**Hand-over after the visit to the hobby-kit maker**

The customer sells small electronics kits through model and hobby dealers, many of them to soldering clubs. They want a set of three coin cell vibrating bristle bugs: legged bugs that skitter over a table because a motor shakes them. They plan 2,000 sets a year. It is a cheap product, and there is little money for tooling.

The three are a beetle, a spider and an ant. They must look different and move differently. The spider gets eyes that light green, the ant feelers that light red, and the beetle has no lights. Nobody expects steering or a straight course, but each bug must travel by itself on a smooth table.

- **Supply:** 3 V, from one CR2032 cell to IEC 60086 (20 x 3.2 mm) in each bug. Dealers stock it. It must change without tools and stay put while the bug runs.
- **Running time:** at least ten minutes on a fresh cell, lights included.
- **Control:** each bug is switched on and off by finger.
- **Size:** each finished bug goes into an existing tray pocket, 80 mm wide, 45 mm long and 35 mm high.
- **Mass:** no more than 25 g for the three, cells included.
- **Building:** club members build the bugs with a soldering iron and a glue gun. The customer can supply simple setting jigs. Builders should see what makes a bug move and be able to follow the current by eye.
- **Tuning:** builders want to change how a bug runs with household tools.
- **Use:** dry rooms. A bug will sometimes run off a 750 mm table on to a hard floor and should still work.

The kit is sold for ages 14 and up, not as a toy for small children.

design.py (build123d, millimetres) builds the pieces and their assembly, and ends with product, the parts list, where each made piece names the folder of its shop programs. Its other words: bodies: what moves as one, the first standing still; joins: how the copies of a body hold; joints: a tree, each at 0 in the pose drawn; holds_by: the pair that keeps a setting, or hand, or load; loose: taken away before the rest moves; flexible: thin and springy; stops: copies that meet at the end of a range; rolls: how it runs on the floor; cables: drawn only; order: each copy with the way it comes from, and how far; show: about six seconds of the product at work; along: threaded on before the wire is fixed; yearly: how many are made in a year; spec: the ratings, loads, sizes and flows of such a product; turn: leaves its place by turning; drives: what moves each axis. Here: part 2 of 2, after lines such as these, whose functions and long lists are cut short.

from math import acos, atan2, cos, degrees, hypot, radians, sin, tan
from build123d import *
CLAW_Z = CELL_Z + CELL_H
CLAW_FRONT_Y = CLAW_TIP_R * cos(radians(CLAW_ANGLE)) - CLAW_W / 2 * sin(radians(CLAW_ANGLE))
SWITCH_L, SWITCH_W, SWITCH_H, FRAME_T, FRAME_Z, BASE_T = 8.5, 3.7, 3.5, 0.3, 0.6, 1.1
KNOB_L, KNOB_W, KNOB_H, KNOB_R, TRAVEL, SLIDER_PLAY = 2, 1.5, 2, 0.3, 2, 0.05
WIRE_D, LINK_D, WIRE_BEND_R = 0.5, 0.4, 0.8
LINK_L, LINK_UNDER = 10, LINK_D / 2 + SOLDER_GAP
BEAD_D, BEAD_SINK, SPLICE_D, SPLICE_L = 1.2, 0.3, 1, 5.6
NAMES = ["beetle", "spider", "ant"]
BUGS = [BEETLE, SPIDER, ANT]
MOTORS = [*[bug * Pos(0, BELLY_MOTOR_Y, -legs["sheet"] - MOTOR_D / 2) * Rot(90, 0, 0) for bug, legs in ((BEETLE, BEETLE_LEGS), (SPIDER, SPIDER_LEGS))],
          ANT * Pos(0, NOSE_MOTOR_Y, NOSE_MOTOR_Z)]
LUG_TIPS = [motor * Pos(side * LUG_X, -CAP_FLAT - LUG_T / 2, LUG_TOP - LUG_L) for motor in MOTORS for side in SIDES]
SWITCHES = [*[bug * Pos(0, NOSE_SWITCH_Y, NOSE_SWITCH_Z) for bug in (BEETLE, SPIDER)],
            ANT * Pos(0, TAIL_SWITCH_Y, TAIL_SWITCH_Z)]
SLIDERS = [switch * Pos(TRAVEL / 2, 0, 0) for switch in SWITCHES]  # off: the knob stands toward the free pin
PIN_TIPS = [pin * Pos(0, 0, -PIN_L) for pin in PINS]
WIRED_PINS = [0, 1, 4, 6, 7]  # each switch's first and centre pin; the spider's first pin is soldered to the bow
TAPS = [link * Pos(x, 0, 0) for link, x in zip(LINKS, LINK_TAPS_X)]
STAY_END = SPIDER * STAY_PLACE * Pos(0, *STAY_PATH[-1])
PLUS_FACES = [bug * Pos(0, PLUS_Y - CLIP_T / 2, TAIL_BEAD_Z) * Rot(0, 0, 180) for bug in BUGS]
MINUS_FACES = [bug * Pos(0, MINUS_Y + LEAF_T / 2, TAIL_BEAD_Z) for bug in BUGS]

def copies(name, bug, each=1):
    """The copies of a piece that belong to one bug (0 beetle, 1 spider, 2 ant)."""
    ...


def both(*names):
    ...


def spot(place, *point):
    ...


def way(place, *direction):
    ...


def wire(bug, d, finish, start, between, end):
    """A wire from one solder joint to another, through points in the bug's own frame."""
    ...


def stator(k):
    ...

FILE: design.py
def rotor(k):
    return copies("Motor shaft", k) + copies("Motor coil", k) + copies("Motor commutator", k) + copies("Motor weight", k)


def switch_case(k):
    return copies("Switch frame", k) + copies("Switch base", k) + copies("Switch pin", k, 3)


def cell_holder(k):
    return copies("Holder", k) + copies("Positive clip", k) + copies("Negative leaf", k)


def knob(k):
    return copies("Switch slider", k) + copies("Switch wiper", k)


LEG_SETS = ["Beetle legs-1", "Spider legs-1", "Ant legs-1"]
PEG_GLUE = [both("Beetle peg glue"), copies("Peg glue", 0, 2), copies("Peg glue", 1, 2)]
PIN_SOLDER = {pin: f"Pin solder-{n + 1}" for n, pin in enumerate(WIRED_PINS)}
EXTRAS = [["Insulating flag-1", "Belly glue-1", "Switch glue-1"],
          ["Insulating flag-2", "Belly glue-2", "Switch glue-2", "Anode bow-1", "Cathode stay-1", "Bow solder-1", "Splice solder-1", "Corner solder-1",
           "Lead solder-1", *both("Green LED", "Green LED anode", "Green LED cathode")],
          ["Nose tape-1", "Nose glue-1", "Tail glue-1",
           *both("Red LED", "Red LED long lead", "Red LED short lead", "Cross link", "Anode solder", "Cathode solder", "Tap solder")]]


def switch_solder(k):
    return [name for pin, name in PIN_SOLDER.items() if pin // 3 == k]


def chassis(k):
    return [*cell_holder(k), LEG_SETS[k], *copies("Cell", k), *stator(k), *switch_case(k),
            *copies("Lug solder", k, 2), *copies("Tail solder", k, 2), *switch_solder(k), *PEG_GLUE[k], *EXTRAS[k]]


def put(names, k, direction, travel):
    return {"put": names, "from": way(BUGS[k], *direction), "travel": travel}


def eye(colour, n):
    parts = {"Green": ("", " anode", " cathode"), "Red": ("", " long lead", " short lead")}[colour]
    return [f"{colour} LED{part}-{n}" for part in parts]


def poured(name):
    return {"put": [name], "in_place": "poured"}


def build_order(k):
    """Motor, switch and eyes get their wires on the bench. The nose is glued in a jig and wired before the PVC goes on;
    after that only the minus tail and the ends of the wires to the belly are soldered, 3 mm or more from the PVC. The cell comes last."""
    n, name, ant = k + 1, NAMES[k], NAMES[k] == "ant"
    up, down, front, rear, left, right = (0, 0, 1), (0, 0, -1), (0, -1, 0), (0, 1, 0), (-1, 0, 0), (1, 0, 0)
    plus_solder, minus_solder = copies("Tail solder", k, 2)
    motor = [{"put": stator(k) + rotor(k)}, put(copies("Lug solder", k, 2), k, down if ant else rear, 3)]
    switch = [{"put": switch_case(k) + knob(k)}, put(switch_solder(k), k, down, 1.5)]
    if name == "spider":
        switch += [put(["Bow solder-1"], k, down, 3), put(["Anode bow-1"], k, front, 10), put(eye("Green", 1), k, left, 15),
                   put(["Splice solder-1"], k, right, 8), put(["Cathode stay-1"], k, right, 5), put(["Lead solder-1"], k, down, 3),
                   put(eye("Green", 2), k, right, 15), put(["Corner solder-1"], k, front, 3)]
    steps = [put(cell_holder(k), k, up, 30), put([plus_solder], k, front, 3),
             {"group": f"{name} drive", "steps": motor}, {"group": f"{name} control", "steps": switch}]
    if ant:
        poles = ("Anode", "Cathode")
        for e, pole in enumerate(poles, 1):
            link = [{"put": [f"Cross link-{e}"]}, put([f"Tap solder-{e}"], k, right, LINK_L),
                    put([f"{pole} solder-1"], k, left, 3), put([f"{pole} solder-2"], k, right, 3)]
            steps += [{"group": f"{pole} link", "steps": link}]
        feelers = [{"put": eye("Red", 1)}, *[put([f"@{pole} link"], k, down, 3) for pole in poles], put(eye("Red", 2), k, up, 5)]
        steps += [put(["@ant drive"], k, front, 10), poured("Nose glue-1"), {"group": "feelers", "steps": feelers}, put(["@feelers"], k, front, 20),
                  {"put": ["Nose tape-1"], "in_place": "wound"},  # laid round the nose by hand in half a turn
                  put(["@ant control"], k, rear, 8), poured("Tail glue-1"), put([LEG_SETS[k]], k, down, 8), put(PEG_GLUE[k], k, down, 3)]
    else:
        steps += [put([f"Insulating flag-{n}"], k, front, 5), put([f"@{name} control"], k, front, 10), poured(f"Switch glue-{n}"),
                  put([LEG_SETS[k]], k, down, 8), put(PEG_GLUE[k], k, down, 3), put([f"@{name} drive"], k, down, 8), poured(f"Belly glue-{n}")]
    steps += [put([minus_solder], k, rear, 3)]
    # the cell is hooked under the claws and swung down past the clip's barbs
    hook = {"at": spot(BUGS[k], 0, CLAW_FRONT_Y, CLAW_Z), "axis": way(BUGS[k], -1, 0, 0), "angle": 18}
    return [*steps, {"put": [f"Cell-{n}"], "turn": hook, "path": [way(BUGS[k], 0, -4, 1.3), way(BUGS[k], 0, 0, 12)]}]


HOLDER = "coin cell holder for one CR2032, top loading, through-hole pins 20 mm apart"
MOTOR = "coreless vibration motor 4 x 10 with tungsten weight, 3 V, 70 mA, 14000 rpm"
SWITCH = "slide switch SPDT SS12D00, 8.5 x 3.7 x 3.5, 2 mm travel, 0.5 A"
GREEN_LED = "green LED lamp T-1, diffused, 2.1 V at 20 mA, 30 mA at most"
RED_LED = "red LED lamp T-1, diffused, 2.0 V at 20 mA, 30 mA at most"
SOLDER = {"bought": "solder Sn99Cu1 with flux core", "material": "tin solder", "finish": "tin"}
DULL_SOLDER = {**SOLDER, "finish": "dark grey tin"}  # dulled by the flux that stays on it
HOT_MELT = {"bought": "hot-melt glue", "material": "EVA resin", "finish": "clear"}
TINNED_COPPER = {"material": "copper", "finish": "tin"}
WHITE_PVC = {"material": "PVC", "finish": "#e8e6da plastic", "flexible": True}

MOTOR_SPEED = 14000 * 6
MOTOR_RATED, MOTOR_STALL = 0.00002, 0.00008  # N m
RED, BLACK, BARE = "#c0201c plastic", "black plastic", "tin"
WIRE = 0.5  # AWG 30 in its insulation
PLUS_TAILS, MINUS_TAILS = [[spot(face, 0, BEAD_SINK, 0) for face in faces] for faces in (PLUS_FACES, MINUS_FACES)]
LUGS, TIPS, (ANODE_TAP, CATHODE_TAP) = [[spot(place) for place in places] for places in (LUG_TIPS, PIN_TIPS, TAPS)]

product = {
    "name": "PVC-Robot No. 0: three coin-cell vibration bugs",
    "yearly": 2000,  # sets from a maker of hobby kits
    "pieces": {
        "Beetle legs": {"folder": "beetle_legs", **WHITE_PVC},
        "Spider legs": {"folder": "spider_legs", **WHITE_PVC},
        "Ant legs": {"folder": "ant_legs", **WHITE_PVC},
        "Insulating flag": {"folder": "insulating_flag", "material": "PET", "finish": "#c8583c plastic", "flexible": True},
        "Anode bow": {"folder": "anode_bow", **TINNED_COPPER},
        "Cathode stay": {"folder": "cathode_stay", **TINNED_COPPER},
        "Cross link": {"folder": "cross_link", **TINNED_COPPER},
        "Nose tape": {"folder": "nose_tape", "material": "PET", "finish": "clear", "flexible": True},
        "Holder": {"bought": HOLDER, "material": "PBT-GF30", "finish": "#1c1c1f plastic", "grams": 1.1},
        "Positive clip": {"bought": HOLDER, "material": "stainless spring steel 301", "finish": "tin", "flexible": True, "grams": 0.13},
        "Negative leaf": {"bought": HOLDER, "material": "phosphor bronze", "finish": "tin", "flexible": True, "grams": 0.16},
        "Cell": {"bought": "lithium coin cell CR2032, 3 V, 0.22 Ah", "material": "nickel steel can with filling", "finish": "steel", "grams": 3},
        "Motor can": {"bought": MOTOR, "material": "steel, nickel plated", "finish": "nickel", "grams": 0.22},
        "Motor bearing": {"bought": MOTOR, "material": "sintered bronze", "finish": "bronze", "grams": 0.005},
        "Motor magnet": {"bought": MOTOR, "material": "neodymium magnet", "finish": "nickel", "grams": 0.13},
        "Motor cap": {"bought": MOTOR, "material": "PBT", "finish": "black plastic", "grams": 0.025},
        "Motor brush": {"bought": MOTOR, "material": "brass", "finish": "brass", "grams": 0.007},
        "Motor shaft": {"bought": MOTOR, "material": "stainless steel", "finish": "steel", "grams": 0.04},
        "Motor coil": {"bought": MOTOR, "material": "enamelled copper", "finish": "copper", "grams": 0.1},
        "Motor commutator": {"bought": MOTOR, "material": "PBT", "finish": "brass", "grams": 0.01},
        "Motor weight": {"bought": MOTOR, "material": "tungsten alloy", "finish": "steel", "grams": 0.5},
        "Switch frame": {"bought": SWITCH, "material": "steel, nickel plated", "finish": "nickel", "grams": 0.19},
        "Switch base": {"bought": SWITCH, "material": "phenolic laminate", "finish": "#9a6a35 plastic", "grams": 0.02},
        "Switch pin": {"bought": SWITCH, "material": "brass", "finish": "tin", "grams": 0.007},
        "Switch slider": {"bought": SWITCH, "material": "acetal (POM)", "finish": "black plastic", "grams": 0.05},
        "Switch wiper": {"bought": SWITCH, "material": "phosphor bronze", "finish": "silver", "grams": 0.008},
        "Green LED": {"bought": GREEN_LED, "material": "epoxy", "finish": "#1fa048 plastic", "grams": 0.05},
        "Green LED anode": {"bought": GREEN_LED, "material": "tinned steel", "finish": "tin", "grams": 0.012},
        "Green LED cathode": {"bought": GREEN_LED, "material": "tinned steel", "finish": "tin", "grams": 0.026},
        "Red LED": {"bought": RED_LED, "material": "epoxy", "finish": "#d2201a plastic", "grams": 0.05},
        "Red LED long lead": {"bought": RED_LED, "material": "tinned steel", "finish": "tin", "grams": 0.034},
        "Red LED short lead": {"bought": RED_LED, "material": "tinned steel", "finish": "tin", "grams": 0.034},
        "Lug solder": {**DULL_SOLDER, "grams": 0.006},
        "Pin solder": {**SOLDER, "grams": 0.005},
        "Lead solder": {**SOLDER, "grams": 0.005},
        "Bow solder": {**DULL_SOLDER, "grams": 0.008},
        "Corner solder": {**DULL_SOLDER, "grams": 0.01},
        "Anode solder": {**SOLDER, "grams": 0.005},
        "Cathode solder": {**DULL_SOLDER, "grams": 0.005},
        "Tap solder": {**DULL_SOLDER, "grams": 0.003},
        "Tail solder": {**SOLDER, "grams": 0.005},
        "Splice solder": {**SOLDER, "grams": 0.022},
        "Belly glue": {**HOT_MELT, "grams": 0.035},
        "Nose glue": {**HOT_MELT, "grams": 0.007},
        "Switch glue": {**HOT_MELT, "grams": 0.01},
        "Tail glue": {**HOT_MELT, "grams": 0.008},
        "Beetle peg glue": {**HOT_MELT, "grams": 0.009},
        "Peg glue": {**HOT_MELT, "grams": 0.01},
    },
    "bodies": {
        **{NAMES[k]: chassis(k) for k in (1, 0, 2)},
        **{f"{name} rotor": rotor(k) for k, name in enumerate(NAMES)},
        **{f"{name} knob": knob(k) for k, name in enumerate(NAMES)},
    },
    "joins": [
        *[[glue, other, "glue"] for k, legs in enumerate(LEG_SETS) for glue in PEG_GLUE[k] for other in (legs, f"Holder-{k + 1}")],
        *[[f"Cell-{n}", f"Positive clip-{n}", "snap"] for n in (1, 2, 3)],
        *[[f"Switch glue-{n}", f"{other}-{n}", "glue"] for n in (1, 2) for other in ("Holder", "Switch frame", "Switch base")],
        *[[f"Insulating flag-{n}", f"Holder-{n}", "glue"] for n in (1, 2)],  # self-adhesive, as is the nose tape
        *[[f"Belly glue-{k + 1}", other, "glue"] for k in (0, 1) for other in (LEG_SETS[k], f"Motor can-{k + 1}")],
        *[["Tail glue-1", other, "glue"] for other in ("Holder-3", "Switch frame-3")],
        *[["Nose glue-1", other, "glue"] for other in ("Holder-3", "Motor can-3")],
        *[["Nose tape-1", other, "glue"] for other in ("Holder-3", "Motor can-3", *both("Red LED long lead", "Red LED short lead"))],
        *[[f"Lug solder-{n}", f"Motor brush-{n}", "solder"] for n in range(1, len(LUG_TIPS) + 1)],
        *[[name, f"Switch pin-{pin + 1}", "solder"] for pin, name in PIN_SOLDER.items()],
        *[[f"Anode solder-{n}", other, "solder"] for n in (1, 2) for other in (f"Red LED long lead-{n}", "Cross link-1")],
        *[[f"Cathode solder-{n}", other, "solder"] for n in (1, 2) for other in (f"Red LED short lead-{n}", "Cross link-2")],
        *[[f"Tap solder-{n}", f"Cross link-{n}", "solder"] for n in (1, 2)],
        *[[name, f"{contact}-{k + 1}", "solder"] for k in range(len(BUGS))
          for name, contact in zip(copies("Tail solder", k, 2), ("Positive clip", "Negative leaf"))],
        *[["Bow solder-1", other, "solder"] for other in ("Switch pin-4", "Anode bow-1")],
        *[["Anode bow-1", lead, "solder"] for lead in both("Green LED anode")],
        *[["Splice solder-1", lead, "solder"] for lead in both("Green LED cathode")],
        *[["Corner solder-1", other, "solder"] for other in ("Green LED cathode-2", "Cathode stay-1")],
        *[["Cathode stay-1", other, "solder"] for other in ("Switch frame-2", "Lead solder-1")],
    ],
    "joints": [
        # No joint ties the bugs together: each stands loose on the table and wanders any way, without limit.
        *[{"name": f"{name} walk", "type": "turn-slide", "on": "spider", "moves": name, "at": spot(BUGS[k]), "axis": way(BUGS[k], *heading),
           "about": [0, 0, 1], "range": {"slide": [0, 14], "turn": [-20, 20]}, "loose": True}
          for name, k, heading in (("beetle", 0, (-0.6, -0.8, 0)), ("ant", 2, (0, 1, 0)))],
        *[{"name": f"{name} motor", "type": "hinge", "on": name, "moves": f"{name} rotor", "at": spot(MOTORS[k]), "axis": way(MOTORS[k], 0, 0, 1)}
          for k, name in enumerate(NAMES)],
        *[{"name": f"{name} switch", "type": "slide", "on": name, "moves": f"{name} knob", "at": spot(SLIDERS[k], 0, 0, SWITCH_H / 2),
           "axis": way(SWITCHES[k], -1, 0, 0), "range": [0, TRAVEL], "holds_by": [f"Switch slider-{k + 1}", f"Switch frame-{k + 1}"]}
          for k, name in enumerate(NAMES)],
    ],
    "stops": [{"joint": f"{name} switch", "at": at, "between": [f"Switch slider-{k + 1}", f"Switch frame-{k + 1}"]}
              for k, name in enumerate(NAMES) for at in (0, TRAVEL)],
    "drives": [{"joint": f"{name} motor", "by": [f"Motor can-{k + 1}", f"Motor shaft-{k + 1}"], "rated": MOTOR_RATED, "peak": MOTOR_STALL,
                "speed": MOTOR_SPEED, "brake": False} for k, name in enumerate(NAMES)],
    # Each bug has one rail: its CR2032, 3 V, which sags to about 2.2 V under the motor's 50 mA. No driver, brake or sensor; the switch is the stop.
    # Beetle and spider: positive clip > switch > motor lug and anodes; other lug and cathodes > negative leaf.
    # Ant: positive clip > motor lug and anodes; other lug and cathodes > switch > negative leaf.
    # The eyes lie across the motor, and the cell's own 10 to 30 ohms limit them: at 15 ohms a red LED takes 14 mA and a green one 10, at 10 ohms 25 and 21.
    # The rail then stands at 1.9 to 2.1 V, over the 1.7 V at which the motor starts.
    # The cell has no fuse and no lid: its own 10 ohms or more hold a short to 0.3 A. It is no toy for small children.
    # Every wire is soldered at both ends, two to a joint at most and one to a motor lug
    "cables": [
        # beetle: clip round the flag to the left pin (a bare link in a red sleeve), centre pin to motor, motor to leaf
        wire(0, WIRE, RED, PLUS_TAILS[0], [(-2, -12.3, -1.3), (-3.1, -13.6, -0.6)], TIPS[0]),
        wire(0, WIRE, BLACK, TIPS[1], [(1.2, -14.2, 1), (3.2, -13.5, 1), (4.6, -11.4, -0.3), (5.6, -8, -1.4), (5.8, -2, -2.4), (5.4, 4.6, -3.8),
                                       (3.4, 7.2, -4.3)], LUGS[1]),
        wire(0, WIRE, BLACK, LUGS[0], [(-3, 7.4, -4.6), (-4.8, 8.6, -3.2), (-3, 9.2, -1.7)], MINUS_TAILS[0]),
        # spider: clip round the flag to the centre pin, left pin to motor, motor to leaf, stay to leaf; the bow feeds the anodes from the left pin
        wire(1, WIRE, BLACK, PLUS_TAILS[1], [(2, -12, -1.5), (3.3, -13.1, -1.2), (2.1, -14.3, -1)], TIPS[4]),
        wire(1, WIRE, RED, TIPS[3], [(-4.6, -11.8, -1.2), (-9.4, -9.8, -1.9), (-11.4, -8, -3.3), (-9.4, -6.4, -4.6), (-5, -6.2, -5.7),
                                     (-3.2, -1, -5.4), (-3.2, 4.6, -4.8), (-2.4, 6.8, -4.3)], LUGS[2]),
        wire(1, WIRE, BLACK, LUGS[3], [(3, 7.4, -4.4), (4.8, 8.6, -3.2), (3, 9.2, -1.8)], MINUS_TAILS[1]),
        wire(1, WIRE, BLACK, spot(STAY_END), [(4.5, -11.2, -0.3), (4.4, -8, -1.3), (5.6, -2, -1.3), (5.2, 4.6, -1), (2.6, 8, -1)], MINUS_TAILS[1]),
        # ant: clip to the anodes' cross link, and on to the motor's left lug; right lug to the cathodes' cross link, and on to the switch; centre pin to leaf
        wire(2, WIRE, RED, PLUS_TAILS[2], [(-0.9, -12.9, -3.4), (-1.3, -12.6, -5.6)], ANODE_TAP),
        wire(2, LINK_D, "copper", ANODE_TAP, [], LUGS[4]),
        wire(2, WIRE, BLACK, LUGS[5], [(0.9, -12.4, -5)], CATHODE_TAP),
        wire(2, WIRE, BLACK, CATHODE_TAP, [(-0.6, -4, -2.6), (-2.4, 1, -1.2), (-3.6, 7, -1.6), (-3.4, 10.6, -3.2)], TIPS[6]),
        wire(2, LINK_D, BARE, TIPS[7], [], MINUS_TAILS[2]),
    ],
    "order": [step for k in (1, 0, 2) for step in build_order(k)],
    "rolls": {"along": [0, -1, 0], "wheels": []},  # nothing rolls: the shaking slips the feet over the table
    "show": [
        {"move": {f"{name} switch": TRAVEL for name in NAMES}, "seconds": 0.7},
        {"light": True, "seconds": 0.3},
        *[{"move": {**{f"{name} motor": 1440 * (n + 1) for name in NAMES}, "roll": 8 * (n + 1), "beetle walk.slide": 3.5 * (n + 1),
                    "beetle walk.turn": beetle, "ant walk.slide": 3.5 * (n + 1), "ant walk.turn": ant}, "seconds": 1.1, "steady": True}
          for n, (beetle, ant) in enumerate([(-10, 4), (-4, 9), (-18, 14), (-10, 20)])],
        {"move": {f"{name} switch": 0 for name in NAMES}, "seconds": 0.6},
    ],
    "spec": {"grams": 20, "volts": 3},  # the mass is an estimate: 6 to 8 g a bug
}
